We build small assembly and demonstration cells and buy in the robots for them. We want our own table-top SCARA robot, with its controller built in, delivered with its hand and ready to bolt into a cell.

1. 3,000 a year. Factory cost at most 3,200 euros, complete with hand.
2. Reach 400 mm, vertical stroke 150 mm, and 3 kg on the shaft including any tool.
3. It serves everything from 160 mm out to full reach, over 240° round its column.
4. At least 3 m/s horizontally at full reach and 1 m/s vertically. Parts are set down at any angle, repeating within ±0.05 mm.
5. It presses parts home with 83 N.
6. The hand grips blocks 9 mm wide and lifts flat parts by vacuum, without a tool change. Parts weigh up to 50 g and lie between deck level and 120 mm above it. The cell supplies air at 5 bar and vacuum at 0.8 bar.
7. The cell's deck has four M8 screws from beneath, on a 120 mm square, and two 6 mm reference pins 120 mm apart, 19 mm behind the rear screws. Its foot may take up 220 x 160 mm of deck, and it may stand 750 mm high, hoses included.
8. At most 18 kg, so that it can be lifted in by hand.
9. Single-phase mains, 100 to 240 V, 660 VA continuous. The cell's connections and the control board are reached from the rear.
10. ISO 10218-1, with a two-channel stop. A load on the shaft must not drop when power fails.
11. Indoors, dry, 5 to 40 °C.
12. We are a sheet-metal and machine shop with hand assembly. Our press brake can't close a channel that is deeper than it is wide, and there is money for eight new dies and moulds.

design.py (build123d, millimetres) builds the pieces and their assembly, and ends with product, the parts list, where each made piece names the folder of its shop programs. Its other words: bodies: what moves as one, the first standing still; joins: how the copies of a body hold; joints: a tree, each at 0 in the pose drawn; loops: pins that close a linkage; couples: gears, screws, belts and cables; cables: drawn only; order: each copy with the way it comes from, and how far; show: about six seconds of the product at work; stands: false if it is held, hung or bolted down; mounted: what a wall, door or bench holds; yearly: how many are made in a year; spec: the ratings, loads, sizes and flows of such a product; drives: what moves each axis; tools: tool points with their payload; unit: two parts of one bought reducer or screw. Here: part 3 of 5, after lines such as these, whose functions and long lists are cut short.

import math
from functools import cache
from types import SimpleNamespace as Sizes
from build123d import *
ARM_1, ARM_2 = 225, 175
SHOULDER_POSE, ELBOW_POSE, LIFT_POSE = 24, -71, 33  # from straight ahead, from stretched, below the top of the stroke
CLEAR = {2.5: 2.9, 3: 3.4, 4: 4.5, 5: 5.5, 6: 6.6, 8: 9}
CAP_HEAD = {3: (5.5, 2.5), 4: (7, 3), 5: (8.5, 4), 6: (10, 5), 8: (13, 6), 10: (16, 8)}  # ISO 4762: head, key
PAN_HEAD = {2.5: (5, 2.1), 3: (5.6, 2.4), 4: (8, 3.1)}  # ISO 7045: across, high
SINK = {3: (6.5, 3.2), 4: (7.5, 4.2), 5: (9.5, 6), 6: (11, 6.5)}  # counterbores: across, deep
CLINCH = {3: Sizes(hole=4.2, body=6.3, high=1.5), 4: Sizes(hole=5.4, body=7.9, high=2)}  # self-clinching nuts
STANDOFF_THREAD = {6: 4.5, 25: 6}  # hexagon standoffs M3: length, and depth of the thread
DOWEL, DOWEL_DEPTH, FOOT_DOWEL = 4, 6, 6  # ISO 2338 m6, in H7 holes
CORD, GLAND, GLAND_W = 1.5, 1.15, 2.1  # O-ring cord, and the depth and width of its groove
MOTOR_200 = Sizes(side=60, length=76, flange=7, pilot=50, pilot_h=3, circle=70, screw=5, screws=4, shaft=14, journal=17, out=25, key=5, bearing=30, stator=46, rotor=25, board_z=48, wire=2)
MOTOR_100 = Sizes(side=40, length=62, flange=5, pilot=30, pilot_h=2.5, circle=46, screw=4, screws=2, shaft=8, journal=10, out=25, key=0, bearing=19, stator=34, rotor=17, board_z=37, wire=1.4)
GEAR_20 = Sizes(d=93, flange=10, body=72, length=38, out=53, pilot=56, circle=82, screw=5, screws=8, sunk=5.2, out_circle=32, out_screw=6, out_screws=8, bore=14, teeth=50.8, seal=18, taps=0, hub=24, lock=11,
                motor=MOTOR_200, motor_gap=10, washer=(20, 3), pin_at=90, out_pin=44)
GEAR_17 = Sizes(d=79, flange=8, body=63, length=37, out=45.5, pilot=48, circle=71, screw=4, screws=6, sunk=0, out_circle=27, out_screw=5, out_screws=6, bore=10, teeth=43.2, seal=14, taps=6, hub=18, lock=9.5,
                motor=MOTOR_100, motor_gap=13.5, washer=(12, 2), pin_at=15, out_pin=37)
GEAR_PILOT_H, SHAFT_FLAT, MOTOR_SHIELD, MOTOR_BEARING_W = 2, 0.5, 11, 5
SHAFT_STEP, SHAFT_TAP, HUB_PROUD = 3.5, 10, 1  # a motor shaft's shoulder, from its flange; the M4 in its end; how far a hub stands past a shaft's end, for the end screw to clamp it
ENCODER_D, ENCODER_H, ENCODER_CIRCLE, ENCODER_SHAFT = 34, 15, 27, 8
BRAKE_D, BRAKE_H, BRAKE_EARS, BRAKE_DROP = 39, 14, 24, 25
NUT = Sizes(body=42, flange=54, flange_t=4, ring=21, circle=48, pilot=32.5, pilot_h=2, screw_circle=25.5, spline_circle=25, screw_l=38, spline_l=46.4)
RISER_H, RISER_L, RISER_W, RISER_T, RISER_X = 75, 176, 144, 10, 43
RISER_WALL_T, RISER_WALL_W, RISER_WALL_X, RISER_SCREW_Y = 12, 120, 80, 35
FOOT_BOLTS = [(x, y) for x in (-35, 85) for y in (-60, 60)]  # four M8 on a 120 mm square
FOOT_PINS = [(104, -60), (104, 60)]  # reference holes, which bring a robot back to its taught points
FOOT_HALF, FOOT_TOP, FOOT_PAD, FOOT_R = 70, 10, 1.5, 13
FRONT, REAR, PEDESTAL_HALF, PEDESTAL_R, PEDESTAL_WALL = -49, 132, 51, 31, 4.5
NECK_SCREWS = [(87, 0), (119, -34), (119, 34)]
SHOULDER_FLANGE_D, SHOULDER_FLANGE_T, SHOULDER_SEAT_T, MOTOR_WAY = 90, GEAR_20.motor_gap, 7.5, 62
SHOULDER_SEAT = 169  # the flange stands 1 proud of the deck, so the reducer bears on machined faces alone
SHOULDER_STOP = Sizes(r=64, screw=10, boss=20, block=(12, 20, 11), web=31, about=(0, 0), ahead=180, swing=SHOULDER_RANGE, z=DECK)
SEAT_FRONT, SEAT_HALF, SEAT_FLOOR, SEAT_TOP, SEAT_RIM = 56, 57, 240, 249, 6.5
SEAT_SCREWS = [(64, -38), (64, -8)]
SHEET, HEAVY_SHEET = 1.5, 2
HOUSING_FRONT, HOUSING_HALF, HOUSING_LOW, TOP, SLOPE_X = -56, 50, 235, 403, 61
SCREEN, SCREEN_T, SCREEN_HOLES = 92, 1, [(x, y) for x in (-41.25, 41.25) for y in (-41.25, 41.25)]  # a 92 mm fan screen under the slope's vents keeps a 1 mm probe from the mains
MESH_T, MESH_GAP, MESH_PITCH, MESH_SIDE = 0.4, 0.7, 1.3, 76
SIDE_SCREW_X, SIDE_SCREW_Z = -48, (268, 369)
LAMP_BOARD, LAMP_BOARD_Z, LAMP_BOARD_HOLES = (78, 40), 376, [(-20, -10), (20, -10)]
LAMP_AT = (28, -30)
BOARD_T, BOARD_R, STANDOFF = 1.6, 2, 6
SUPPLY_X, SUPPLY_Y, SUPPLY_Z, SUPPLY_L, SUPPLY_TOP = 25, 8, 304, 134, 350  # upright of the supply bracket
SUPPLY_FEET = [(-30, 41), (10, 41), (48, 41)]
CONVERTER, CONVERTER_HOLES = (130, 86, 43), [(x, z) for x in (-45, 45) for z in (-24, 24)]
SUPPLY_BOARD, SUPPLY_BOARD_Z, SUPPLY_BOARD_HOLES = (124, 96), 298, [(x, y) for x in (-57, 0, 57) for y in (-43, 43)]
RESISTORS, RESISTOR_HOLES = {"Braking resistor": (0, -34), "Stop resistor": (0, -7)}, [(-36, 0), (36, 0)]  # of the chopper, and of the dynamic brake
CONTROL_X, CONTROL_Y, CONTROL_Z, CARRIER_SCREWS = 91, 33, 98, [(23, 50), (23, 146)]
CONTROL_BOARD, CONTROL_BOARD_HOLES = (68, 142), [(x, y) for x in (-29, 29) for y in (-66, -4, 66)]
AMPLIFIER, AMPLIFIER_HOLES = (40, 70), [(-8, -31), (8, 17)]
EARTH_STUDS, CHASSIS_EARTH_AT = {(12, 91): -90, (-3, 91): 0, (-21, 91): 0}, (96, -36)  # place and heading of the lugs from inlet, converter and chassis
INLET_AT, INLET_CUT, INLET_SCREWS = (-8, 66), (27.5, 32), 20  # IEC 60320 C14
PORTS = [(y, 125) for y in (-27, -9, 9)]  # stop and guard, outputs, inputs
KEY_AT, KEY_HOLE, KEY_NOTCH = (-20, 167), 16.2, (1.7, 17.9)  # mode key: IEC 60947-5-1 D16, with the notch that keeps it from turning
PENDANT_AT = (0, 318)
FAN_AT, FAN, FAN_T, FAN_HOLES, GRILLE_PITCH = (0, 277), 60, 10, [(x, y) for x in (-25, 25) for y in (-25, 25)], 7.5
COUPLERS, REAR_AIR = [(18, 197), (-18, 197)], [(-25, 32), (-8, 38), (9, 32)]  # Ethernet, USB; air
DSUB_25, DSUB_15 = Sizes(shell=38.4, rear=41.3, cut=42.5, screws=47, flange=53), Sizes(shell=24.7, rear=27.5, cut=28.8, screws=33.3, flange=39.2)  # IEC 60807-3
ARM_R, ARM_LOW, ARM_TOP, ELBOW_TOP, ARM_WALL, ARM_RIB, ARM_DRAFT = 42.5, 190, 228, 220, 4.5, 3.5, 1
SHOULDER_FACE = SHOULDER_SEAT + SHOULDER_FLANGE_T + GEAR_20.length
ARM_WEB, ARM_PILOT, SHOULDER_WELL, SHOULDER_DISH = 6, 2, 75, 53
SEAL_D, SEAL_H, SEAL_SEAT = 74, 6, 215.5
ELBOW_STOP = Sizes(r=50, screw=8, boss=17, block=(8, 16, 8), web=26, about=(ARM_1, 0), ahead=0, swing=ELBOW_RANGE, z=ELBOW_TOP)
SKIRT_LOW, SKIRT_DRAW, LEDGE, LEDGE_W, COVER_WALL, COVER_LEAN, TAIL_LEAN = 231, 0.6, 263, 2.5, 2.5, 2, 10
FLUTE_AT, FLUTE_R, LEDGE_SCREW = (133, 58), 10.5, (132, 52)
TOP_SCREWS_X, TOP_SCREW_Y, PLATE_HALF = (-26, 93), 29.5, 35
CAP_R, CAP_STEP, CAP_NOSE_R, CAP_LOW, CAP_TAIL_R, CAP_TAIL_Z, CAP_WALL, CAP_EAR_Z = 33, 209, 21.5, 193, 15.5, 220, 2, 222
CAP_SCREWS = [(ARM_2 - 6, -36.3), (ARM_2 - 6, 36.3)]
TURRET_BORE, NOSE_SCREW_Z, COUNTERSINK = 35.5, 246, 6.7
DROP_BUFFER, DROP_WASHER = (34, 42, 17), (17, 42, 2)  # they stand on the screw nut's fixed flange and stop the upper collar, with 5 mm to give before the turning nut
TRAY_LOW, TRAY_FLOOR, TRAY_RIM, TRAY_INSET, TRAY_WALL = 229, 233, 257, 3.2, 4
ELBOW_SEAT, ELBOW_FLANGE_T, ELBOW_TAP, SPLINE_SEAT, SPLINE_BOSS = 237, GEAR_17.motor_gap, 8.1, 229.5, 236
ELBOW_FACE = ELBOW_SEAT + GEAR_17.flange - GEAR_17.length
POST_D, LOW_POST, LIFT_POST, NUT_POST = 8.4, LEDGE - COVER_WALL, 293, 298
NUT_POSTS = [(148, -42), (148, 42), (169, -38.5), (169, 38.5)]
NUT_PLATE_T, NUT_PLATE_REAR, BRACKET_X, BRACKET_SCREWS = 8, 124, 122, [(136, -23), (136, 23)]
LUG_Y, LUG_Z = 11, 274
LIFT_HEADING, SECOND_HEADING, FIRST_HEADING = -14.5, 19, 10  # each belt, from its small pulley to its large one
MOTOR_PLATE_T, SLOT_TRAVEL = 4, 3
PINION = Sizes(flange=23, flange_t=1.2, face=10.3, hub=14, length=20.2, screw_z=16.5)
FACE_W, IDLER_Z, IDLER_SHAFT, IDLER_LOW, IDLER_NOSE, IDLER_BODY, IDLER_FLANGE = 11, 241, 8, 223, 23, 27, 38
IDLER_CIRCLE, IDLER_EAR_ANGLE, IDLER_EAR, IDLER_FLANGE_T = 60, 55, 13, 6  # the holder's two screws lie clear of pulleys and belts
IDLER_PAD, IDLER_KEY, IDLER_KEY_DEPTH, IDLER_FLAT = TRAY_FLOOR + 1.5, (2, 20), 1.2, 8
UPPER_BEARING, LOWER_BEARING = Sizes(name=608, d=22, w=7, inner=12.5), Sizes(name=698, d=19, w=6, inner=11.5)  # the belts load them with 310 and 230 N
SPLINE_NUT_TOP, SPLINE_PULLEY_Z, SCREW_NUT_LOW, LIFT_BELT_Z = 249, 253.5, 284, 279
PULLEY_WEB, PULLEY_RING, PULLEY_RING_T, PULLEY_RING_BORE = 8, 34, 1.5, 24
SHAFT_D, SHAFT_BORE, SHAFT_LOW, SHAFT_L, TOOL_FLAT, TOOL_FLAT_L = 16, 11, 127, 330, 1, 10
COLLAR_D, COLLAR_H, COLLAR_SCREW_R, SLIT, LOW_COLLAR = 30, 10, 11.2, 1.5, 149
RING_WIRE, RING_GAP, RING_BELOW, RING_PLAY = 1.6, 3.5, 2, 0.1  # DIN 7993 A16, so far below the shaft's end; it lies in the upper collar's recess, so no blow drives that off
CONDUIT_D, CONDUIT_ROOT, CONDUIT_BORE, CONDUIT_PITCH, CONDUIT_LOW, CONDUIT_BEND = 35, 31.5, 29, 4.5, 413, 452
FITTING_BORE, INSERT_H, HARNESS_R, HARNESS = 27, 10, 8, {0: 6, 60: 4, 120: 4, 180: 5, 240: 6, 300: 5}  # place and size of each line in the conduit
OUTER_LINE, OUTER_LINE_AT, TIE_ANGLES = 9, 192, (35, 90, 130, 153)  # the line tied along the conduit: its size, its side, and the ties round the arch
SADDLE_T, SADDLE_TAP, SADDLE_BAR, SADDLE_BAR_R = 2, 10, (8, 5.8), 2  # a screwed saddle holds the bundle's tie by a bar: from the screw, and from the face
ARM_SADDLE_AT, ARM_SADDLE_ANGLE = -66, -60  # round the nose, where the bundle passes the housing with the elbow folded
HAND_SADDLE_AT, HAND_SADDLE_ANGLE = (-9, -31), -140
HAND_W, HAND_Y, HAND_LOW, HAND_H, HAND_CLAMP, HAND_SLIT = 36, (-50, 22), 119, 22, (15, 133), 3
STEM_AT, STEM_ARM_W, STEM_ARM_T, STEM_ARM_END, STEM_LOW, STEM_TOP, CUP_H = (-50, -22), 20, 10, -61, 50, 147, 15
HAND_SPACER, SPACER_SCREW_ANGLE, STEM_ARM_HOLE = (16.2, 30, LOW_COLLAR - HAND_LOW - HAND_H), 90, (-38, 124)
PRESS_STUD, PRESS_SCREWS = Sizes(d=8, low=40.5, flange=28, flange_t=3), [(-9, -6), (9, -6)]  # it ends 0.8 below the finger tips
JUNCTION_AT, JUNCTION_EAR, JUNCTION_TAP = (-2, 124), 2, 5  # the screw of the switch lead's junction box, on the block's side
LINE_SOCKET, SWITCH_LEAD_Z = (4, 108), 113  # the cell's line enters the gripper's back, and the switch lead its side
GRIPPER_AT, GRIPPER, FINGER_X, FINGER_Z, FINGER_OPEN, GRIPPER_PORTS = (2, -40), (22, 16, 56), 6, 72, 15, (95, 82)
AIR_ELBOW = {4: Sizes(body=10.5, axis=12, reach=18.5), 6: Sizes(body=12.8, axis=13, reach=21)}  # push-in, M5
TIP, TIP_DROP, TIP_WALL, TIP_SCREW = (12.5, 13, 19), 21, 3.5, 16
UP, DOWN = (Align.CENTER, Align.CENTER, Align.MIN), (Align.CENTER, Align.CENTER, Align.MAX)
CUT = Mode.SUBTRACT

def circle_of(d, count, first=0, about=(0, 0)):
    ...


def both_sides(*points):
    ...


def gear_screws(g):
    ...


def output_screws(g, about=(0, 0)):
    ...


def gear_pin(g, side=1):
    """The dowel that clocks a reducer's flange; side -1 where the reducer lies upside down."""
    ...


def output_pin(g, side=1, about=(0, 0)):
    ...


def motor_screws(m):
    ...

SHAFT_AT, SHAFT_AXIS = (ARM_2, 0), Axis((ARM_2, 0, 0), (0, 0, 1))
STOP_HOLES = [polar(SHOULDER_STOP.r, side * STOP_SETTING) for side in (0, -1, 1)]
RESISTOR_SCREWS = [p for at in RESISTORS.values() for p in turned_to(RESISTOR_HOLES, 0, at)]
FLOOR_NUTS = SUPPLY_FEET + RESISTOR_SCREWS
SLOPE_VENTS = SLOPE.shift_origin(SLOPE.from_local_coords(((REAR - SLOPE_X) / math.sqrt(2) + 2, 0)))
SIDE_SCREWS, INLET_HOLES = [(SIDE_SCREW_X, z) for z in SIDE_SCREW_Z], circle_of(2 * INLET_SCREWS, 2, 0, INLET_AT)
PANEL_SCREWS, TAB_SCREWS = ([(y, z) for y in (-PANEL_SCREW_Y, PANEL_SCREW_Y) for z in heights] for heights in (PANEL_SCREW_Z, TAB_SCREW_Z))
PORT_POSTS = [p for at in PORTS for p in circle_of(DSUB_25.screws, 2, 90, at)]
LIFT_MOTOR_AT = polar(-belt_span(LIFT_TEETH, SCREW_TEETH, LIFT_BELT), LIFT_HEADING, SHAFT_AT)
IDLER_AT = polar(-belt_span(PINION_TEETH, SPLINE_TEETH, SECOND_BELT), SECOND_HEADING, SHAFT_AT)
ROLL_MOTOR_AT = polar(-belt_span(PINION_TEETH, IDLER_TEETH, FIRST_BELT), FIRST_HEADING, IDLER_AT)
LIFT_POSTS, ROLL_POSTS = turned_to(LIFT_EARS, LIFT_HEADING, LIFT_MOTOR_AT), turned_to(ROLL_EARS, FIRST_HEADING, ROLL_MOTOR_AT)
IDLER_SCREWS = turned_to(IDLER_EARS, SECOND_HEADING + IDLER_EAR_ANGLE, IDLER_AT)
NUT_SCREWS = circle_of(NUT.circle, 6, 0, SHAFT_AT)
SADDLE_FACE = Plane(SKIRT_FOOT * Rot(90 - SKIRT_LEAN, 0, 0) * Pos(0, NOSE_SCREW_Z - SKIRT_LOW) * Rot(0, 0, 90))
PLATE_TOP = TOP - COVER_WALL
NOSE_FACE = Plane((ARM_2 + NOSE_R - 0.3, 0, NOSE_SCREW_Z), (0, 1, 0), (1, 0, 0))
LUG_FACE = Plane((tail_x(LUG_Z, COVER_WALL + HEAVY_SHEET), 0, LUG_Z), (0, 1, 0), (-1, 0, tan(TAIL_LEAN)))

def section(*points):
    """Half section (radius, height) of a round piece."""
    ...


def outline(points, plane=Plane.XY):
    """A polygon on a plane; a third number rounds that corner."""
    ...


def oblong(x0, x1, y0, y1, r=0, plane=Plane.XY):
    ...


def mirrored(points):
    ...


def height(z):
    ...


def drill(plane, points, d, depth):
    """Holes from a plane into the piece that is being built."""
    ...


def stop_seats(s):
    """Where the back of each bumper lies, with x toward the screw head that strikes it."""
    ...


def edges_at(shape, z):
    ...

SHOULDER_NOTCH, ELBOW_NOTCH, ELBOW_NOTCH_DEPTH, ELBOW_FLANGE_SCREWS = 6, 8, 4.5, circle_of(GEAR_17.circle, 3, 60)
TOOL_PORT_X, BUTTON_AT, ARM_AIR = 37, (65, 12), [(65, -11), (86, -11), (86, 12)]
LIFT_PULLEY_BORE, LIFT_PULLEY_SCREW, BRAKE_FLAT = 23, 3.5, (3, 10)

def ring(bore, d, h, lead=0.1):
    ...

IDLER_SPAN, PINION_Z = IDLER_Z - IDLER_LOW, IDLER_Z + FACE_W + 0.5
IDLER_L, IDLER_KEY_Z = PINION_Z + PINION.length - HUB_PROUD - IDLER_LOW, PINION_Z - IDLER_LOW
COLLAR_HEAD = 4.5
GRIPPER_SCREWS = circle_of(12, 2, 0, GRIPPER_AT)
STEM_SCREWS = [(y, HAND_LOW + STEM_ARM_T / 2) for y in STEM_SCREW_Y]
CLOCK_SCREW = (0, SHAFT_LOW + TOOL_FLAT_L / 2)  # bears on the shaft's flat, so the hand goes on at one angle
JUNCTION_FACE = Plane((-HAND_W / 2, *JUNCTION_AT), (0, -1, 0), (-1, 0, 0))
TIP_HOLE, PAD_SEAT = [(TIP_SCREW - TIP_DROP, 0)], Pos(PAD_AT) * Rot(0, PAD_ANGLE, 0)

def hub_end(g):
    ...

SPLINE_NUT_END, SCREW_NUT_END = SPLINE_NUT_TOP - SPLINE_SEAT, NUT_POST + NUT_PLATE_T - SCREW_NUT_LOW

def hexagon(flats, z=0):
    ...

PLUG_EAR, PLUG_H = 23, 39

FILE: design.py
def make_mains_inlet():
    w, h = INLET_CUT[0] / 2 - 0.15, INLET_CUT[1] / 2 - 0.15
    with BuildPart() as inlet:
        extrude(outline(mirrored([(25, 4, 3), (15.5, 18, 2), (-15.5, 18, 2), (-25, 4, 3)])), 3, dir=(0, 0, 1))
        extrude(oblong(-w, w, -h, h, 2.2), -20)
        extrude(outline([(-12, -3), (12, -3), (12, 8), (7, 13), (-7, 13), (-12, 8)], height(3)), 17, dir=(0, 0, -1), mode=CUT)
        extrude(oblong(-11, 11, -14, -6, 1, height(3)), 0.8)  # fuse drawer
        with Locations((-7, 3, -2), (7, 3, -2), (0, 7, -2)):
            Box(2, 4, 24, align=DOWN)
        drill(height(3), circle_of(2 * INLET_SCREWS, 2), CLEAR[3], 3)
    return inlet.part


def make_converter():
    """U-frame mains converter, standing on z = 0."""
    long, wide, high = CONVERTER
    with BuildPart() as unit:
        Box(long, wide, high, align=UP)
        with Locations((0, 0, 8)):
            Box(long, wide - 4, high, align=UP, mode=CUT)
        with Locations((8, -14, 8), (-22, 20, 8)):
            Box(32, 30, 28, align=UP)
        with Locations((-26, -20, 8), (14, 22, 8), (38, 22, 8), (38, -20, 8)):
            Cylinder(10, 30, align=UP)
        with Locations((-58, 0, 8), (58, 0, 8)):  # terminals
            Box(10, 40, 14, align=UP)
        drill(height(6), CONVERTER_HOLES, 3, 6)
    return unit.part


def make_fan():
    with BuildPart() as fan:
        with BuildSketch():
            RectangleRounded(FAN, FAN, 4)
            Circle(FAN / 2 - 1.5, mode=CUT)
            Circle(13)
        extrude(amount=FAN_T)
        with Locations((0, 0, FAN_T / 2)), PolarLocations(20.5, 7):
            Box(17, 12, 0.8, rotation=(35, 0, 0))
        drill(height(FAN_T), FAN_HOLES, CLEAR[3], FAN_T)
    return fan.part


def make_vent_screen():
    with BuildPart() as screen:
        with BuildSketch():
            RectangleRounded(SCREEN, SCREEN, 4)
            with GridLocations(MESH_PITCH, 0, int(MESH_SIDE / MESH_PITCH), 1):
                Rectangle(MESH_GAP, MESH_SIDE, mode=CUT)
        extrude(amount=SCREEN_T)
        with Locations((0, 0, MESH_T)):
            Box(MESH_SIDE, MESH_SIDE, SCREEN_T, align=UP, mode=CUT)
        drill(height(SCREEN_T), SCREEN_HOLES, CLEAR[3], SCREEN_T)
    return screen.part


def make_resistor():
    with BuildPart() as resistor:
        Box(82, 24, 2, align=UP)
        Box(60, 24, 13, align=UP)
        drill(height(2), RESISTOR_HOLES, CLEAR[4], 2)
    return resistor.part


def make_bumper(s):
    with BuildPart() as bumper:
        Box(*s.block, align=(Align.MIN, Align.CENTER, Align.MIN))
        fillet(bumper.edges().filter_by(Axis.Z).group_by(Axis.X)[-1], 2)
    return bumper.part


def make_elbow_seal():
    # Drawn as fitted; free, its lip is 1 smaller and its rim 0.3 larger
    r, lip = SEAL_D / 2, GEAR_17.body / 2
    with BuildPart() as seal:
        revolve(section((r - 1.5, 0), (r - 0.3, 0), (r, 0.5), (r, SEAL_H), (lip + 1.5, SEAL_H), (lip, 2.5), (lip, 2), (lip + 1.5, 1.5), (lip + 2.2, SEAL_H - 1.5), (r - 1.5, SEAL_H - 1.5)), Axis.Z)
    return seal.part


def make_o_ring(bore):
    with BuildPart() as o_ring:
        Torus((bore + CORD) / 2, CORD / 2)
    return o_ring.part


FINGER_DROP = HAND_LOW - FINGER_Z


def make_gripper():
    """Angular air gripper, hanging from z = 0."""
    wide, thick, long = GRIPPER
    with BuildPart() as gripper:
        extrude(oblong(-wide / 2, wide / 2, -thick / 2, thick / 2, 1), -long)
        with Locations((0, 0, -long)):
            Box(wide, 6.1, 14, align=UP, mode=CUT)
        with BuildSketch(Plane.XZ):  # the fingers' pins
            with Locations((-FINGER_X, -FINGER_DROP), (FINGER_X, -FINGER_DROP)):
                Circle(1.25)
        extrude(amount=thick / 2 + 0.3, both=True)
        drill(Plane((0, thick / 2, -25), z_dir=(0, 1, 0)), [(0, 0)], 14, 0.8)
        with BuildSketch(Plane.XZ.offset(thick / 2)):  # socket of the cell's line
            with Locations((LINE_SOCKET[0], LINE_SOCKET[1] - HAND_LOW)):
                Circle(OUTER_LINE / 2 + 1)
        extrude(amount=6)
        drill(Plane.XY, circle_of(12, 2), 3, 8)
        drill(Plane.YZ.offset(5.5 - wide / 2), [(0, z - HAND_LOW) for z in GRIPPER_PORTS], 5, 5.5)
    return gripper.part


def make_junction_box():
    """With its plug; its ear lies on z = 0."""
    with BuildPart() as box:
        extrude(oblong(-4, 4, -4, 8, 2), JUNCTION_EAR)
        extrude(oblong(-6, 6, 5, 17, 1), 18)
        with Locations(Pos(-10, 11, 8.5) * Rot(30, 0, 0)):
            Box(9, 16, 9)
            with Locations((-4.5, -4.5, 0)):
                Cylinder(3, 4, rotation=(0, 90, 0))
        drill(height(JUNCTION_EAR), [(0, 0)], CLEAR[3], JUNCTION_EAR)
    return box.part


def make_hand_spacer():
    with BuildPart() as spacer:
        add(ring(*HAND_SPACER))
        drill(Plane.YZ.offset(COLLAR_D / 2), [(0, HAND_SPACER[2] / 2)], 4, COLLAR_D / 2)
    return spacer.part


def make_finger():
    with BuildPart() as finger:
        extrude(oblong(-2.5, 2.5, -TIP_DROP - 4.5, 2.5, 2, Plane.XZ), 3, both=True)
        drill(Plane.XZ.offset(3), [(0, 0)], 2.56, 6)
        drill(Plane.YZ.offset(2.5), [(0, -TIP_SCREW)], 2.5, 5)
    return finger.part


def make_air_elbow(tube):
    """The tube enters from +x."""
    e = AIR_ELBOW[tube]
    r = e.body / 2
    with BuildPart() as elbow:
        extrude(hexagon(8), 4)
        revolve(section((0, -4), (2.5, -4), (2.5, 4), (r, 4), (r, e.axis + r - 1), (r - 1, e.axis + r), (0, e.axis + r)), Axis.Z)
        for radius, reach in ((r - 0.1, e.reach - 2.5), (tube / 2 + 2, e.reach)):  # body and release collar
            with BuildSketch(Plane.YZ):
                with Locations((0, e.axis)):
                    Circle(radius)
            extrude(amount=reach)
        drill(height(e.axis), [(0, 0)], 2.5, e.axis + 4)
        drill(Plane.YZ.offset(e.reach), [(0, e.axis)], tube + 0.1, e.reach + 1.5)
    return elbow.part

def make_suction_stem():
    """Drawn with its spring extended; the cup can give 10."""
    coils = [p for z in range(62, 83, 4) for p in ((3.2, z - 0.6), (4.3, z - 0.6), (4.3, z + 0.6), (3.2, z + 0.6))]
    with BuildPart() as stem:
        extrude(hexagon(7, STEM_LOW), 10)
        drill(height(STEM_LOW + 10), [(0, 0)], 6, 10)
        revolve(section((2.5, STEM_LOW), (3.2, STEM_LOW), *coils, (3.2, 83), (5, 83), (5, 135), (4, 135), (4, STEM_TOP), (2.5, STEM_TOP),
                        (2.5, STEM_TOP - 6), (1.2, STEM_TOP - 6), (1.2, STEM_LOW + 6), (2.5, STEM_LOW + 6)), Axis.Z)
    return stem.part


def make_suction_cup():
    with BuildPart() as cup:
        revolve(section((1, 4.5), (2.5, 4.5), (2.5, 0), (3.8, 0), (3.8, -4), (2.8, -6.5), (4.6, -9), (3, -11.5), (5, -CUP_H), (4.2, -CUP_H), (2, -11.5), (3.4, -9), (1, -6.5)), Axis.Z)
    return cup.part


# ---- Standard fasteners

def shank(m, length):
    lead = min(0.12 * m, 0.6)
    return [(0, -length), (m / 2 - lead, -length), (m / 2, lead - length), (m / 2, 0)]


def make_cap_screw(m, length):
    head, key = CAP_HEAD[m]
    with BuildPart() as screw:
        revolve(section(*shank(m, length), (head / 2, 0), (head / 2, 0.9 * m), (0.45 * head, m), (0, m)), Axis.Z)
        extrude(hexagon(key, m), -0.55 * m, mode=CUT)
    return screw.part


def make_pan_screw(m, length):
    head, high = PAN_HEAD[m]
    with BuildPart() as screw:
        revolve(section(*shank(m, length), (head / 2, 0), (head / 2, 0.45 * high), (0.43 * head, 0.8 * high), (0.3 * head, high), (0, high)), Axis.Z)
        with BuildSketch(height(high)):
            Rectangle(0.52 * head, 0.25 * m)
            Rectangle(0.25 * m, 0.52 * head)
        extrude(amount=-0.6 * high, mode=CUT)
    return screw.part


def make_nose_screw():
    r = COUNTERSINK / 2
    with BuildPart() as screw:
        revolve(section(*shank(3, 8)[:3], (1.5, 1.5 - r), (r, 0), (0, 0)), Axis.Z)
        extrude(hexagon(2), -1.2, mode=CUT)
    return screw.part


def make_set_screw(m, length):
    with BuildPart() as screw:
        revolve(section(*shank(m, length), (0, 0)), Axis.Z)
        extrude(hexagon(m / 2), -0.52 * m, mode=CUT)
    return screw.part


def make_standoff(length):
    with BuildPart() as standoff:
        Cylinder(3.25, length, align=UP)
        chamfer(standoff.edges().filter_by(GeomType.CIRCLE), 0.44)
        extrude(Rot(0, 0, 30) * hexagon(5.5), length, mode=Mode.INTERSECT)
        revolve(section((0, -6), (1.2, -6), (1.5, -5.7), (1.5, -0.75), (1.18, -0.75), (1.18, 0), (0, 0)), Axis.Z)
        drill(height(length), [(0, 0)], 3, STANDOFF_THREAD[length])
    return standoff.part


def make_key():
    with BuildPart() as key:
        with BuildSketch():
            SlotOverall(IDLER_KEY[1], IDLER_KEY[0])
        extrude(amount=IDLER_KEY[0])
        chamfer(edges_at(key.part, 0) + edges_at(key.part, IDLER_KEY[0]), 0.2)
    return key.part


def make_dowel(d, length):
    with BuildPart() as dowel:
        Cylinder(d / 2, length, align=UP)
        chamfer(dowel.edges().filter_by(GeomType.CIRCLE), d / 10)
    return dowel.part


def make_clinch_nut(m):
    c = CLINCH[m]
    with BuildPart() as nut:
        revolve(section((m / 2, -0.9), (c.hole / 2, -0.9), (c.hole / 2, 0), (c.body / 2, 0), (c.body / 2, c.high), (m / 2, c.high)), Axis.Z)
    return nut.part


def make_clinch_stud(m, length):
    with BuildPart() as stud:
        Cylinder(m / 2, length, align=UP)
        chamfer(edges_at(stud.part, length), 0.12 * m)
    return stud.part


# ---- Where each copy sits, the body that it moves with, and the order of assembly

BASE = Pos(0, 0, RISER_H)
LINK_1 = BASE * Rot(0, 0, 180 + SHOULDER_POSE)
LINK_2 = LINK_1 * Pos(ARM_1, 0) * Rot(0, 0, ELBOW_POSE)
QUILL = LINK_2 * Pos(SHAFT_AT)
OVER = Rot(180, 0, 0)
SIDEWAYS = Plane.YZ.location  # z along +x, y upward
ABOVE, BELOW = [0, 0, 1], [0, 0, -1]
places, bodies, joins = {}, {"base": []}, []


def spot(frame, *point):
    return [round(v, 3) for v in (frame * Pos(*point)).position]


def way(frame, *direction):
    return [round(v, 5) for v in (frame * Pos(*direction)).position - frame.position]


def fit(piece, body, *where):
    """Places copies of a piece on a body, and gives their names."""
    known = places.setdefault(piece, [])
    names = [f"{piece}-{len(known) + k + 1}" for k in range(len(where))]
    known.extend(where)
    bodies.setdefault(body, []).extend(names)
    return names


def spread(frame, points, z=0, turn=Location()):
    return [frame * Pos(x, y, z) * turn for x, y in points]


def put(names, source=ABOVE, travel=60):
    return {"put": names, "from": source, "travel": travel}


def mount(piece, body, *where, travel=45):
    """A step that brings copies in along their own axis."""
    return put(fit(piece, body, *where), way(where[0], 0, 0, 1), travel)


def screws(size, body, frame, points, z=0, turn=Location()):
    return mount(size, body, *spread(frame, points, z, turn), travel=float(size.rpartition("x")[2]) + 3)


def set_screw(body, frame, shaft):
    return mount("Set screw M3x4", body, frame * Pos(shaft / 2 - SHAFT_FLAT + 4, 0) * SIDEWAYS, travel=8)


def wave_generator(joint, g, frame):
    """Drawn against the shaft's shoulder by a screw in the shaft's end, which takes the reducer's thrust."""
    body, end = joint.lower() + " rotor", frame * Pos(0, 0, hub_end(g))
    return [mount(f"{joint} wave generator", body, frame), mount(f"End washer {g.washer[0]}", body, end, travel=10),
            screws("Cap screw M4x10", body, end, [(0, 0)], g.washer[1]), set_screw(body, frame * Pos(0, 0, g.lock), g.motor.shaft)]


def dowels(size, body, into, frame, points, z):
    """Pressed into one piece, down to z."""
    step = mount(f"Dowel {size}", body, *spread(frame, points, z), travel=25)
    join(step["put"], [into + "-" + str(len(places[into]))], "press")
    return step


def group(name, steps, source=ABOVE, travel=120):
    return [{"group": name, "steps": steps}, put(["@" + name], source, travel)]


def join(names, others, how):
    joins.extend([name, others[0], how] for name in names)
    return names


def servo(m, watts, frame, body, rotor):
    """A motor, and the encoder on its tail."""
    tail, shaft = frame * Pos(0, 0, m.length), fit(f"Motor rotor {watts} W", rotor, frame)
    bearings = [frame * Pos(0, 0, z) for z in (MOTOR_SHIELD - MOTOR_BEARING_W, m.length - MOTOR_SHIELD)]
    case = fit(f"Motor case {watts} W", body, frame) + fit(f"Motor stator {watts} W", body, frame) + fit(f"Motor bearing {watts} W", body, *bearings)
    encoder = fit("Encoder", body, tail) + join(fit("Encoder disc", rotor, tail), shaft, "press")
    return [put(case + shaft), put(encoder, way(tail, 0, 0, 1), 20), screws("Pan screw M3x20", body, tail, circle_of(ENCODER_CIRCLE, 2, 90), ENCODER_H)]


def board_on(piece, body, frame, holes, high):
    return [mount(piece, body, frame * Pos(0, 0, high), travel=15), screws("Pan screw M3x5", body, frame, holes, high + BOARD_T)]


def amplifier(m, frame, body):
    side = frame * Pos(m.side / 2, 0, m.board_z) * SIDEWAYS
    return [mount("Standoff M3x6", body, *spread(side, AMPLIFIER_HOLES), travel=10), *board_on("Amplifier board", body, side, AMPLIFIER_HOLES, STANDOFF)]


def clinched(sheet, frame, holes):
    return put(join(fit("Clinch standoff", "base", *spread(frame, holes)), sheet, "press"), way(frame, 0, 0, -1), 12)


def clinch_nuts(m, body, sheet, frame, holes, t):
    """Pressed into the far side of a sheet whose near side lies on the frame."""
    return put(join(fit(f"Clinch nut M{m}", body, *spread(frame, holes, -t, OVER)), [sheet + "-1"], "press"), way(frame, 0, 0, -1), 5)


def earth_point(sheet, frame, t):
    """A stud of its own, with lug, toothed washer and nut, on a spot that is masked in coating."""
    return [put(join(fit("Earth stud", "base", frame), [sheet + "-1"], "press"), way(frame, 0, 0, -1), 15),
            *[mount(piece, "base", frame * Pos(0, 0, t + z)) for piece, z in (("Earth lug", 0), ("Toothed washer", 0.8), ("Nut M4", 1.3))]]


def bonding_screws(size, frame, points):
    """Their toothed washers cut through the paint, and so earth what they hold."""
    return [mount("Toothed washer", "base", *spread(frame, points), travel=10), screws(size, "base", frame, points, 0.5)]


def jack_posts(body, frame, points, t):
    return [mount("Standoff M3x6", body, *spread(frame, points, 1)), mount("Nut M3", body, *spread(frame, points, -t, OVER), travel=12)]


def reducer(joint, frame, fixed, moving, output):
    return (fit(f"{joint} rigid spline", fixed, frame) + fit(f"{joint} output bearing", fixed, frame)
            + fit(f"{joint} flexspline", moving, output) + fit(f"{joint} output ring", moving, output))


def bumpers(joint, s, body, frame, casting):
    return put(join(fit(f"{joint} bumper", body, *[frame * place for place in stop_seats(s)]), [casting + "-1"], "glue"), travel=15)


def in_panel(piece, nut, body, frame, points, t):
    return [mount(piece, body, *spread(frame, points), travel=30), mount(nut, body, *spread(frame, points, -t, OVER), travel=26)]


def arch(angle):
    """The conduit's section so far round its half circle, with z along it."""
    return LINK_1 * Pos(ARM_1 / 2, 0, CONDUIT_BEND) * Rot(0, angle, 0) * Pos(-ARM_1 / 2, 0)


def belt(piece, at, heading, z):
    return {"put": fit(piece, "arm 2", LINK_2 * Pos(*at, z) * Rot(0, 0, heading)), "in_place": "wound"}


# All screws and nuts of the drives, arms and hand are fitted with medium thread locker.
RISER = BASE * Pos(RISER_X, 0)
RISER_FOOT = RISER * Pos(0, 0, -RISER_H) * OVER
RISER_SCREWS = both_sides((-RISER_WALL_X, RISER_SCREW_Y), (RISER_WALL_X, RISER_SCREW_Y))
order = [
    put(fit("Riser plate", "base", RISER_FOOT)),
    put(fit("Riser wall", "base", *spread(RISER, [(-RISER_WALL_X, 0), (RISER_WALL_X, 0)], -RISER_H / 2))),
    screws("Cap screw M6x16", "base", RISER_FOOT, RISER_SCREWS, -SINK[6][1]),
    put(fit("Riser plate", "base", RISER)),
    screws("Cap screw M6x16", "base", RISER, RISER_SCREWS, -SINK[6][1]),
    dowels("6x20", "base", "Riser plate", BASE, FOOT_PINS, -RISER_T),
    put(fit("Pedestal", "base", BASE)),
    mount("Washer M8", "base", *spread(BASE, FOOT_BOLTS, FOOT_TOP), travel=10),
    screws("Cap screw M8x20", "base", BASE, FOOT_BOLTS, FOOT_TOP + 1.6),
]

# Shoulder
J1_MOTOR, J1_GEAR = BASE * Pos(0, 0, SHOULDER_SEAT) * OVER, BASE * Pos(0, 0, SHOULDER_SEAT + SHOULDER_FLANGE_T)
order += [
    dowels("4x20", "base", "Pedestal", J1_GEAR, gear_pin(GEAR_20), -1.5 * SHOULDER_FLANGE_T),
    *group("shoulder motor", [
        *servo(MOTOR_200, 200, J1_MOTOR, "base", "shoulder rotor"),
        put(fit("O-ring 50", "base", J1_MOTOR * Pos(0, 0, -GLAND / 2))),
        put(fit("Shoulder flange", "base", J1_MOTOR * OVER)),
        screws("Cap screw M5x16", "base", J1_MOTOR, motor_screws(MOTOR_200), MOTOR_200.flange),
        *wave_generator("Shoulder", GEAR_20, J1_GEAR),
    ], travel=130),
    put(fit("O-ring 58", "base", J1_GEAR * Pos(0, 0, -GLAND / 2))),
    put(reducer("Shoulder", J1_GEAR, "base", "arm 1", LINK_1 * Pos(0, 0, SHOULDER_FACE - GEAR_20.length))),
    screws("Cap screw M5x25", "base", J1_GEAR, gear_screws(GEAR_20), GEAR_20.flange - GEAR_20.sunk),
    *amplifier(MOTOR_200, J1_MOTOR, "base"),
    bumpers("Shoulder", SHOULDER_STOP, "base", BASE, "Pedestal"),
    dowels("4x12", "arm 1", "Shoulder output ring", LINK_1, output_pin(GEAR_20), SHOULDER_FACE - DOWEL_DEPTH),
    put(fit("O-ring 18", "arm 1", LINK_1 * Pos(0, 0, SHOULDER_FACE - GLAND / 2))),
    *group("arm 1", [
        put(fit("Inner arm", "arm 1", LINK_1)),
        screws("Cap screw M10x16", "arm 1", LINK_1, STOP_HOLES[:1], ARM_LOW, OVER),
        bumpers("Elbow", ELBOW_STOP, "arm 1", LINK_1, "Inner arm"),
        put(join(fit("Elbow seal", "arm 1", LINK_1 * Pos(ARM_1, 0, SEAL_SEAT)), ["Inner arm-1"], "press")),
    ]),
    screws("Cap screw M6x16", "arm 1", LINK_1, output_screws(GEAR_20), SHOULDER_FACE + ARM_WEB),
]

# Elbow, roll and lift are built into the tray
J2_GEAR = LINK_2 * Pos(0, 0, ELBOW_SEAT + GEAR_17.flange) * OVER
J2_MOTOR = LINK_2 * Pos(0, 0, ELBOW_SEAT + GEAR_17.flange + ELBOW_FLANGE_T) * Rot(0, 0, 180)
J3_MOTOR = LINK_2 * Pos(*LIFT_MOTOR_AT, LIFT_POST + MOTOR_PLATE_T) * Rot(0, 0, LIFT_HEADING)
J4_MOTOR = LINK_2 * Pos(*ROLL_MOTOR_AT, LOW_POST + MOTOR_PLATE_T) * Rot(0, 0, FIRST_HEADING)
IDLER = LINK_2 * Pos(*IDLER_AT, IDLER_LOW) * Rot(0, 0, SECOND_HEADING)
SPLINE_NUT, SCREW_NUT = QUILL * Pos(0, 0, SPLINE_SEAT), QUILL * Pos(0, 0, NUT_POST + NUT_PLATE_T) * OVER
NUT_FLANGE = QUILL * Pos(0, 0, NUT_POST + NUT_PLATE_T + NUT.flange_t)
LIFT_PULLEY = J3_MOTOR * Pos(0, 0, LIFT_BELT_Z + FACE_W / 2 + 9 - LIFT_POST - MOTOR_PLATE_T) * OVER
BRAKE = J3_MOTOR * Pos(0, 0, -MOTOR_PLATE_T - BRAKE_DROP)
ROLL_PINION = J4_MOTOR * Pos(0, 0, -SHAFT_STEP - PINION.length)
IDLER_PINION = IDLER * Pos(0, 0, PINION_Z - IDLER_LOW) * Rot(0, 0, 180)
PINION_MIDDLE = PINION.flange_t + PINION.face / 2


def idler_bearing(b, z):
    frame = IDLER * Pos(0, 0, z)
    return join(fit(f"Bearing {b.name} outer", "arm 2", frame), ["Idler holder-1"], "press") + join(fit(f"Bearing {b.name} inner", "idler", frame), ["Idler shaft-1"], "press")


def slot_screws(points, z):
    """Tightened while the belt is pulled to its tension."""
    return [mount("Washer M4", "arm 2", *spread(LINK_2, points, z), travel=10), screws("Cap screw M4x12", "arm 2", LINK_2, points, z + 0.8)]


outer_arm = [
    put(fit("Arm tray", "arm 2", LINK_2)),
    screws("Cap screw M8x10", "arm 2", LINK_2, [(ELBOW_STOP.r, 0)], TRAY_LOW, OVER),
    dowels("4x12", "arm 2", "Arm tray", LINK_2, gear_pin(GEAR_17, -1), ELBOW_SEAT - DOWEL_DEPTH),
    put(reducer("Elbow", J2_GEAR, "arm 2", "arm 1", LINK_1 * Pos(ARM_1, 0, ELBOW_SEAT + GEAR_17.flange) * OVER)),
    screws("Cap screw M4x16", "arm 2", J2_GEAR * OVER, gear_screws(GEAR_17)),
    dowels("4x12", "arm 1", "Elbow output ring", LINK_1 * Pos(ARM_1, 0, ELBOW_FACE) * OVER, output_pin(GEAR_17), -DOWEL_DEPTH),
    *group("elbow motor", [
        *servo(MOTOR_100, 100, J2_MOTOR, "arm 2", "elbow rotor"),
        put(fit("O-ring 30", "arm 2", J2_MOTOR * Pos(0, 0, -GLAND / 2)), BELOW),
        put(fit("Elbow flange", "arm 2", J2_MOTOR * OVER), BELOW),
        screws("Cap screw M4x12", "arm 2", J2_MOTOR, motor_screws(MOTOR_100), MOTOR_100.flange),
        *wave_generator("Elbow", GEAR_17, J2_GEAR * Rot(0, 0, 180)),
        put(fit("O-ring 50", "arm 2", J2_GEAR * Pos(0, 0, -GLAND / 2)), BELOW),  # grease keeps it in its groove
    ]),
    screws("Cap screw M4x20", "arm 2", J2_MOTOR, ELBOW_FLANGE_SCREWS),
    *amplifier(MOTOR_100, J2_MOTOR, "arm 2"),
    put(fit("Spline nut bearing", "arm 2", SPLINE_NUT) + fit("Spline nut", "spline nut", SPLINE_NUT), BELOW),
    screws("Cap screw M3x10", "arm 2", LINK_2, NUT_SCREWS, SPLINE_SEAT - NUT.flange_t, OVER),
    *group("idler", [
        put(fit("Idler holder", "arm 2", IDLER * Rot(0, 0, IDLER_EAR_ANGLE))),
        put(idler_bearing(LOWER_BEARING, 0), BELOW, 15),
        put(fit("Bearing spacer", "idler", IDLER * Pos(0, 0, LOWER_BEARING.w))),
        put(idler_bearing(UPPER_BEARING, IDLER_SPAN - UPPER_BEARING.w)),
        put(fit("Idler shaft", "idler", IDLER), BELOW),
        put(fit("Key", "idler", IDLER * Pos(IDLER_SHAFT / 2 - IDLER_KEY_DEPTH, 0, IDLER_KEY_Z) * Rot(0, 90, 0)), way(IDLER, 1, 0, 0), 10),
        put(fit("Idler pulley", "idler", IDLER * Pos(0, 0, IDLER_SPAN))),
        put(fit("Pinion", "idler", IDLER_PINION)),
        mount("End washer 12", "idler", IDLER_PINION * Pos(0, 0, PINION.length), travel=10),
        screws("Cap screw M4x10", "idler", IDLER_PINION, [(0, 0)], PINION.length + GEAR_17.washer[1]),
        set_screw("idler", IDLER_PINION * Pos(0, 0, PINION.screw_z), IDLER_SHAFT),
    ]),
    put(fit("Spline pulley", "spline nut", SPLINE_NUT * Pos(0, 0, SPLINE_NUT_END - NUT.pilot_h))),
    screws("Cap screw M3x16", "spline nut", SPLINE_NUT, circle_of(NUT.spline_circle, 4), SPLINE_NUT_END + PULLEY_WEB + 2),
    *group("roll motor", [
        *servo(MOTOR_100, 100, J4_MOTOR, "arm 2", "roll rotor"),
        put(fit("Roll motor plate", "arm 2", J4_MOTOR * Pos(0, 0, -MOTOR_PLATE_T)), BELOW),
        screws("Cap screw M4x10", "arm 2", J4_MOTOR, motor_screws(MOTOR_100), MOTOR_100.flange),
        put(fit("Pinion", "roll rotor", ROLL_PINION), BELOW),
        set_screw("roll rotor", ROLL_PINION * Pos(0, 0, PINION.screw_z), MOTOR_100.shaft),
        *amplifier(MOTOR_100, J4_MOTOR, "arm 2"),
    ]),
    belt("First roll belt", ROLL_MOTOR_AT, FIRST_HEADING, LOW_POST + MOTOR_PLATE_T - SHAFT_STEP - PINION.length + PINION_MIDDLE),
    belt("Second roll belt", IDLER_AT, SECOND_HEADING, PINION_Z + PINION_MIDDLE),
    *slot_screws(IDLER_SCREWS, IDLER_PAD + IDLER_FLANGE_T),
    *slot_screws(ROLL_POSTS, LOW_POST + MOTOR_PLATE_T),
    *group("lift motor", [
        *servo(MOTOR_100, 100, J3_MOTOR, "arm 2", "lift rotor"),
        put(fit("Lift motor plate", "arm 2", J3_MOTOR * Pos(0, 0, -MOTOR_PLATE_T)), BELOW),
        screws("Cap screw M4x10", "arm 2", J3_MOTOR, motor_screws(MOTOR_100), MOTOR_100.flange),
        *group("lift pulley", [
            put(fit("Lift pulley", "lift rotor", LIFT_PULLEY)),
            put(join(fit("Pulley ring", "lift rotor", LIFT_PULLEY * Pos(0, 0, 9) * OVER), ["Lift pulley-1"], "press")),
            put(join(fit("Pulley ring", "lift rotor", LIFT_PULLEY * Pos(0, 0, 9 + FACE_W)), ["Lift pulley-1"], "press"), BELOW),
        ], BELOW),
        set_screw("lift rotor", LIFT_PULLEY * Pos(0, 0, LIFT_PULLEY_SCREW), MOTOR_100.shaft),
        belt("Lift belt", LIFT_MOTOR_AT, LIFT_HEADING, LIFT_BELT_Z),
        mount("Standoff M3x25", "arm 2", *spread(J3_MOTOR, both_sides((0, BRAKE_EARS)), -MOTOR_PLATE_T, OVER)),
        put(fit("Lift brake", "arm 2", BRAKE) + fit("Brake disc", "lift rotor", BRAKE), BELOW),
        screws("Cap screw M3x8", "arm 2", BRAKE, both_sides((0, BRAKE_EARS)), -3, OVER),
        *amplifier(MOTOR_100, J3_MOTOR, "arm 2"),
    ]),
    *group("screw nut", [
        put(fit("Nut plate", "arm 2", LINK_2)),
        put(fit("Screw nut bearing", "arm 2", SCREW_NUT) + fit("Screw nut", "screw nut", SCREW_NUT)),
        screws("Cap screw M3x10", "arm 2", LINK_2, NUT_SCREWS, NUT_POST + NUT_PLATE_T + NUT.flange_t),
        put(fit("Screw pulley", "screw nut", SCREW_NUT * Pos(0, 0, SCREW_NUT_END - NUT.pilot_h)), BELOW),
        screws("Cap screw M3x16", "screw nut", SCREW_NUT, circle_of(NUT.screw_circle, 4), SCREW_NUT_END + FACE_W),
        put(fit("Shaft", "shaft", QUILL * Pos(0, 0, SHAFT_LOW)), BELOW, 190),  # screwed in by its top end, it pushes out the tube that keeps the nut's balls
    ], travel=210),
    # The shaft's lower end enters the spline nut in the same way. It is run through its stroke, which brings the nut plate into line, and then the plate is tightened.
    screws("Cap screw M4x16", "arm 2", LINK_2, NUT_POSTS, NUT_POST + NUT_PLATE_T),
    *slot_screws(LIFT_POSTS, LIFT_POST + MOTOR_PLATE_T),
    put(join(fit("Drop buffer", "arm 2", NUT_FLANGE), ["Screw nut bearing-1"], "glue"), travel=160),
    put(join(fit("Drop washer", "arm 2", NUT_FLANGE * Pos(0, 0, DROP_BUFFER[2])), ["Drop buffer-1"], "glue"), travel=160),
    *group("connector bracket", [
        put(fit("Connector bracket", "arm 2", LINK_2)),
        clinch_nuts(4, "arm 2", "Connector bracket", LINK_2 * Pos(0, 0, PLATE_TOP - HEAVY_SHEET), both_sides((TOP_SCREWS_X[1], TOP_SCREW_Y)), HEAVY_SHEET),
    ]),
    screws("Cap screw M4x8", "arm 2", LINK_2, BRACKET_SCREWS, NUT_POST + NUT_PLATE_T + HEAVY_SHEET),
    *group("nut cap", [
        put(fit("Lift buffer", "arm 2", QUILL * Pos(0, 0, CAP_LOW + CAP_WALL))),
        put(join(fit("Buffer washer", "arm 2", QUILL * Pos(0, 0, CAP_LOW + CAP_WALL) * OVER), ["Lift buffer-1"], "glue"), BELOW),
        put(fit("Nut cap", "arm 2", LINK_2), BELOW),
    ], BELOW, 110),
    screws("Pan screw M3x12", "arm 2", LINK_2, CAP_SCREWS, CAP_EAR_Z, OVER),
]
order += [
    put(fit("O-ring 14", "arm 1", LINK_1 * Pos(ARM_1, 0, ELBOW_FACE + GLAND / 2))),
    *group("arm 2", outer_arm),
    screws("Cap screw M5x16", "arm 1", LINK_1, output_screws(GEAR_17, (ARM_1, 0)), ELBOW_FACE - ARM_WEB, OVER),
]

# Controller
FLOOR = SEAT_FLOOR + HEAVY_SHEET
LAMP_FACE = BASE * Pos(HOUSING_FRONT, 0, LAMP_BOARD_Z) * SIDEWAYS
CONVERTER_FACE = BASE * Pos(SUPPLY_X, SUPPLY_Y, SUPPLY_Z) * Plane.XZ.location
SUPPLY_FACE = CONVERTER_FACE * Pos(0, SUPPLY_BOARD_Z - SUPPLY_Z) * Rot(0, 180, 0)
CONTROL_FACE = BASE * Pos(CONTROL_X, CONTROL_Y, CONTROL_Z) * Plane.XZ.location
PANEL = BASE * Pos(REAR + SHEET, 0) * SIDEWAYS
EARTHS, CHASSIS_EARTH = [PANEL * Pos(at) * Rot(0, 180, 0) * Rot(0, 0, heading) for at, heading in EARTH_STUDS.items()], BASE * Pos(*CHASSIS_EARTH_AT, SEAT_FLOOR)
UNDER_SLOPE = BASE * SLOPE_VENTS.location * OVER
NEAR_SIDE, FAR_SIDE = (BASE * Pos(SIDE_SCREW_X, s * HOUSING_HALF) * Rot(0, 0, 90 + 90 * s) * Plane.XZ.location for s in (-1, 1))
UP_THE_SIDE = [(0, z) for z in SIDE_SCREW_Z]
ROOF, PLATE = BASE * Pos(0, 0, TOP), LINK_2 * Pos(0, 0, PLATE_TOP)
TOOL_PORT, PENDANT_PORT, FAN_FACE = PLATE * Pos(TOOL_PORT_X, 0), PANEL * Pos(PENDANT_AT) * Rot(0, 0, 90), PANEL * Pos(*FAN_AT, -SHEET) * OVER
order += [
    put(fit("Housing seat", "base", BASE)),
    *group("chassis", [
        put(fit("Housing chassis", "base", BASE)),
        clinched(["Housing chassis-1"], LAMP_FACE, LAMP_BOARD_HOLES),
        clinch_nuts(4, "base", "Housing chassis", BASE * Pos(0, 0, FLOOR), FLOOR_NUTS, HEAVY_SHEET),
        *[clinch_nuts(4, "base", "Housing chassis", side * Pos(0, 0, -SHEET), UP_THE_SIDE, HEAVY_SHEET) for side in (NEAR_SIDE, FAR_SIDE)],
        *earth_point("Housing chassis", CHASSIS_EARTH, HEAVY_SHEET),
        *board_on("Lamp board", "base", LAMP_FACE, LAMP_BOARD_HOLES, 8),
        *[put(fit(piece, "base", BASE * Pos(*at, FLOOR))) for piece, at in RESISTORS.items()],
        screws("Pan screw M4x6", "base", BASE, RESISTOR_SCREWS, FLOOR + 2),
    ]),
    screws("Cap screw M5x16", "base", BASE, NECK_SCREWS, FLOOR),
    screws("Cap screw M4x8", "base", BASE, SEAT_SCREWS, FLOOR),
    *group("supply", [
        put(fit("Supply bracket", "base", BASE)),
        clinched(["Supply bracket-1"], SUPPLY_FACE, SUPPLY_BOARD_HOLES),
        mount("Converter", "base", CONVERTER_FACE),
        screws("Pan screw M3x6", "base", CONVERTER_FACE * OVER, CONVERTER_HOLES, HEAVY_SHEET),
    ], travel=170),
    screws("Pan screw M4x6", "base", BASE, SUPPLY_FEET, FLOOR + HEAVY_SHEET),
    *board_on("Supply board", "base", SUPPLY_FACE, SUPPLY_BOARD_HOLES, 8),  # from the open side, and only now: its relays stand over the bracket's screws
    *group("housing cover", [
        put(fit("Housing cover", "base", BASE)),
        put(join(fit("Cover side", "base", BASE), ["Housing cover-1"], "weld"), BELOW, 20),
        *[clinch_nuts(3, "base", sheet, PANEL * Pos(0, 0, -SHEET), holes, SHEET) for sheet, holes in (("Housing cover", TAB_SCREWS[:2]), ("Cover side", TAB_SCREWS[2:]))],
        put(join(fit("Screen stud", "base", *spread(UNDER_SLOPE, SCREEN_HOLES)), ["Housing cover-1"], "press"), way(UNDER_SLOPE, 0, 0, -1), 10),
        mount("Vent screen", "base", UNDER_SLOPE * Pos(0, 0, SHEET), travel=20),
        mount("Nut M3", "base", *spread(UNDER_SLOPE, SCREEN_HOLES, SHEET + SCREEN_T), travel=12),
        put(fit("Conduit fitting", "base", ROOF) + fit("Conduit swivel", "conduit", ROOF)),
        mount("Lock nut M32", "base", ROOF * Pos(0, 0, -SHEET) * OVER),
        put(fit("Lamp", "base", ROOF * Pos(LAMP_AT)) + fit("Lamp lens", "base", ROOF * Pos(LAMP_AT))),
        mount("Lock nut M16", "base", ROOF * Pos(*LAMP_AT, -SHEET) * OVER),
    ], travel=180),
    screws("Pan screw M4x6", "base", NEAR_SIDE, UP_THE_SIDE),
    *bonding_screws("Pan screw M4x6", FAR_SIDE, UP_THE_SIDE),
]

# Top of arm 2, harness and rear panel. The six lines go through the connector plate's fitting, are plugged in arm 2 while it is open, and get their slit insert.
# With the arm cover on, the conduit is slid over them. Their other ends go down through the housing's fitting, and the second insert is closed round them and pressed in from above.
# Then the conduit snaps into its swivels. All their sockets in the base lie at the rear opening; they are plugged with the panel standing 100 mm out, and it is closed last.
JACK_POSTS = both_sides((0, DSUB_15.screws / 2))
order += [
    *group("connector plate", [
        put(fit("Connector plate", "arm 2", LINK_2)),
        clinch_nuts(4, "arm 2", "Connector plate", PLATE, both_sides((TOP_SCREWS_X[0], TOP_SCREW_Y)), HEAVY_SHEET),
        put(fit("Fitting washer", "arm 2", PLATE)),
        put(fit("Conduit fitting", "arm 2", PLATE * Pos(0, 0, COVER_WALL)) + fit("Conduit swivel", "conduit", PLATE * Pos(0, 0, COVER_WALL))),
        mount("Lock nut M32", "arm 2", PLATE * Pos(0, 0, -HEAVY_SHEET) * OVER),
        put(join(fit("Harness insert", "arm 2", PLATE * Pos(0, 0, COVER_WALL) * Rot(0, 0, SHOULDER_POSE - ELBOW_POSE) * OVER), ["Conduit fitting-2"], "press"), BELOW, 20),
        *in_panel("Air bulkhead 6", "Lock nut M12", "arm 2", PLATE, ARM_AIR[:2], HEAVY_SHEET),
        *in_panel("Air bulkhead 4", "Lock nut M12", "arm 2", PLATE, ARM_AIR[2:], HEAVY_SHEET),
        *in_panel("Brake release button", "Lock nut M12", "arm 2", PLATE, [BUTTON_AT], HEAVY_SHEET),
        mount("Tool socket", "arm 2", TOOL_PORT),
        *jack_posts("arm 2", TOOL_PORT, JACK_POSTS, HEAVY_SHEET),
    ], travel=150),
    put(fit("Arm cover", "arm 2", LINK_2), travel=240),
    screws("Pan screw M4x8", "arm 2", LINK_2 * LUG_FACE.location, [(-LUG_Y, 0), (LUG_Y, 0)], HEAVY_SHEET),
    mount("Nose screw", "arm 2", LINK_2 * NOSE_FACE.location, travel=12),
    screws("Pan screw M4x10", "arm 2", LINK_2, both_sides(LEDGE_SCREW), LEDGE),

    screws("Pan screw M4x10", "arm 2", LINK_2, both_sides(*[(x, TOP_SCREW_Y) for x in TOP_SCREWS_X]), TOP),
    put(join(fit("Harness insert", "base", ROOF * Pos(0, 0, -INSERT_H / 2)), ["Conduit fitting-1"], "press")),
    put(fit("Conduit", "conduit", LINK_1)),
    *group("rear panel", [
        put(fit("Rear panel", "base", PANEL * Pos(0, 0, -SHEET))),
        clinch_nuts(3, "base", "Rear panel", PANEL, INLET_HOLES, SHEET),
        *[step for frame in EARTHS for step in earth_point("Rear panel", frame, SHEET)],
        mount("Mains inlet", "base", PANEL * Pos(INLET_AT)),
        screws("Pan screw M3x6", "base", PANEL, INLET_HOLES, 3),
        *in_panel("Ethernet coupler", "Lock nut M22", "base", PANEL, COUPLERS[:1], SHEET),
        *in_panel("USB coupler", "Lock nut M22", "base", PANEL, COUPLERS[1:], SHEET),
        *in_panel("Mode key", "Lock nut M16", "base", PANEL, [KEY_AT], SHEET),
        *in_panel("Air bulkhead 6", "Lock nut M12", "base", PANEL, REAR_AIR[:2], SHEET),
        *in_panel("Air bulkhead 4", "Lock nut M12", "base", PANEL, REAR_AIR[2:], SHEET),
        mount("Signal socket", "base", *spread(PANEL, PORTS)),
        *jack_posts("base", PANEL, PORT_POSTS, SHEET),
        mount("Pendant socket", "base", PENDANT_PORT),
        *jack_posts("base", PENDANT_PORT, JACK_POSTS, SHEET),
        mount("Fan", "base", FAN_FACE),
        screws("Pan screw M3x16", "base", PANEL * Pos(FAN_AT), FAN_HOLES),
        mount("Nut M3", "base", *spread(FAN_FACE, FAN_HOLES, FAN_T), travel=12),
        *group("control board", [
            put(fit("Control carrier", "base", BASE)),
            clinched(["Control carrier-1"], CONTROL_FACE, CONTROL_BOARD_HOLES),
            clinch_nuts(3, "base", "Control carrier", PANEL * Pos(0, 0, -SHEET), CARRIER_SCREWS, SHEET),
            *board_on("Control board", "base", CONTROL_FACE, CONTROL_BOARD_HOLES, 8),
        ], [-1, 0, 0]),
        screws("Pan screw M3x6", "base", PANEL, CARRIER_SCREWS),
    ], [1, 0, 0]),
    *bonding_screws("Pan screw M4x8", PANEL, PANEL_SCREWS[:2]),
    screws("Pan screw M4x8", "base", PANEL, PANEL_SCREWS[2:]),
    screws("Pan screw M3x6", "base", PANEL, TAB_SCREWS),
    mount("Bypass plug", "base", PENDANT_PORT),
    screws("Pan screw M3x20", "base", PENDANT_PORT, JACK_POSTS, PLUG_EAR),
    put(fit("Tool plug", "arm 2", TOOL_PORT)),
    screws("Pan screw M3x20", "arm 2", TOOL_PORT, JACK_POSTS, PLUG_EAR),
    mount("Signal plug", "base", PANEL * Pos(PORTS[2])),
    screws("Pan screw M3x20", "base", PANEL, circle_of(DSUB_25.screws, 2, 90, PORTS[2]), PLUG_EAR),
    {"put": join(fit("Cable tie", "conduit", *[arch(a) * Rot(0, 0, OUTER_LINE_AT) for a in TIE_ANGLES]), ["Conduit-1"], "tie"), "in_place": "tied"},
]
join(["Conduit swivel-1", "Conduit swivel-2"], ["Conduit-1"], "snap")  # a ring of claws in each swivel catches behind a rib

# Stop collars and hand
for z, heading in ((LOW_COLLAR, 80), (SHAFT_LOW + SHAFT_L - COLLAR_H, 75)):
    collar = QUILL * Pos(0, 0, z + COLLAR_H) * Rot(0, 0, heading) * OVER
    order.append(put(join(fit("Stop collar", "shaft", collar), ["Shaft-1"], "clamp"), BELOW if z == LOW_COLLAR else ABOVE, 40))
    if z > LOW_COLLAR:  # the upper collar slides past the groove, and is drawn back up against the ring
        order.append({"put": join(fit("Snap ring", "shaft", collar * Pos(0, 0, RING_BELOW)), ["Shaft-1"], "snap"), "in_place": "opened"})
    order.append(screws("Cap screw M4x12", "shaft", collar * Plane.XZ.location, [(COLLAR_SCREW_R, COLLAR_H / 2)], COLLAR_HEAD))

HAND_SIDE, GRIP, STEM = QUILL * Pos(HAND_W / 2, 0) * SIDEWAYS, QUILL * Pos(*GRIPPER_AT, HAND_LOW), QUILL * Pos(STEM_AT)
FINGERS = {name: GRIP * Rot(0, 0, turn) * Pos(FINGER_X, 0, -FINGER_DROP) * Rot(0, -FINGER_OPEN, 0) for name, turn in (("left finger", 0), ("right finger", 180))}
TIPS = {name: frame * Pos(-2.5 - TIP_WALL, 0, -TIP_DROP) * Rot(0, 90, 0) for name, frame in FINGERS.items()}
GRIP_ELBOWS = [GRIP * Pos(-GRIPPER[0] / 2, 0, z - HAND_LOW) * Rot(0, -90, 0) * Rot(0, 0, -turn) for z, turn in zip(GRIPPER_PORTS, (60, 85))]
STEM_ELBOW = STEM * Pos(0, 0, STEM_TOP) * Rot(0, 0, 135)
SPACER, JUNCTION = QUILL * Pos(0, 0, HAND_LOW + HAND_H) * Rot(0, 0, SPACER_SCREW_ANGLE), QUILL * JUNCTION_FACE.location
ARM_SADDLE = LINK_2 * SADDLE_FACE.location * Rot(0, 0, ARM_SADDLE_ANGLE)
HAND_SADDLE = QUILL * Pos(*HAND_SADDLE_AT, HAND_LOW + HAND_H) * Rot(0, 0, HAND_SADDLE_ANGLE)
order += [
    put(fit("Hand spacer", "shaft", SPACER), BELOW, 30),
    screws("Set screw M4x10", "shaft", SPACER * SIDEWAYS, [(0, HAND_SPACER[2] / 2)], SHAFT_D / 2 + 10),
    *group("hand", [
        put(join(fit("Hand block", "shaft", QUILL), ["Shaft-1"], "clamp")),
        mount("Tie saddle", "shaft", HAND_SADDLE),
        screws("Pan screw M4x8", "shaft", HAND_SADDLE, [(0, 0)], SADDLE_T),
        mount("Junction box", "shaft", JUNCTION),
        screws("Pan screw M3x6", "shaft", JUNCTION, [(0, 0)], JUNCTION_EAR),
        put(fit("Press stud", "shaft", QUILL), BELOW),
        screws("Cap screw M3x8", "shaft", QUILL, PRESS_SCREWS, HAND_LOW - PRESS_STUD.flange_t, OVER),
        put(fit("Gripper", "shaft", GRIP) + [fit("Finger", name, frame)[0] for name, frame in FINGERS.items()], BELOW),
        screws("Cap screw M3x25", "shaft", QUILL, GRIPPER_SCREWS, HAND_LOW + HAND_H - SINK[3][1]),
        *[step for name, frame in TIPS.items() for step in (put(fit("Finger tip", name, frame), way(frame, 1, 0, 0), 25), screws("Pan screw M2.5x6", name, frame, TIP_HOLE, 2.1, OVER))],
        *[put(join(fit("Finger pad", name, frame * PAD_SEAT), [f"Finger tip-{k + 1}"], "glue"), way(frame * PAD_SEAT, 1, 0, 0), 15) for k, (name, frame) in enumerate(TIPS.items())],
        *[mount("Air elbow 6", "shaft", frame) for frame in GRIP_ELBOWS],
        put(fit("Stem arm", "shaft", QUILL), way(QUILL, -1, 0, 0)),
        screws("Cap screw M4x40", "shaft", HAND_SIDE, STEM_SCREWS, -SINK[4][1]),
        put(fit("Suction stem", "shaft", STEM), travel=90),
        mount("Lock nut M10", "shaft", STEM * Pos(0, 0, HAND_LOW + STEM_ARM_T)),
        mount("Lock nut M10", "shaft", STEM * Pos(0, 0, HAND_LOW) * OVER, travel=75),
        put(fit("Suction cup", "shaft", STEM * Pos(0, 0, STEM_LOW)), BELOW),
        mount("Air elbow 4", "shaft", STEM_ELBOW),
    ], BELOW, 20),
    screws("Set screw M4x10", "shaft", HAND_SIDE, [CLOCK_SCREW], (SHAFT_D - HAND_W) / 2 - TOOL_FLAT + 10),
    screws("Cap screw M5x25", "shaft", HAND_SIDE, [HAND_CLAMP], -SINK[5][1]),
    mount("Tie saddle", "arm 2", ARM_SADDLE),
    screws("Pan screw M4x12", "arm 2", ARM_SADDLE, [(0, 0)], SADDLE_T),
]



BLACK, GREY, EARTH_WIRE, AIR = "black rubber", "grey plastic", "#6fae2c plastic", "#2f7fd0 plastic"
cables = []


def on(body, frame, *points):
    return [(body, (frame * Pos(*p)).position, None) for p in points]
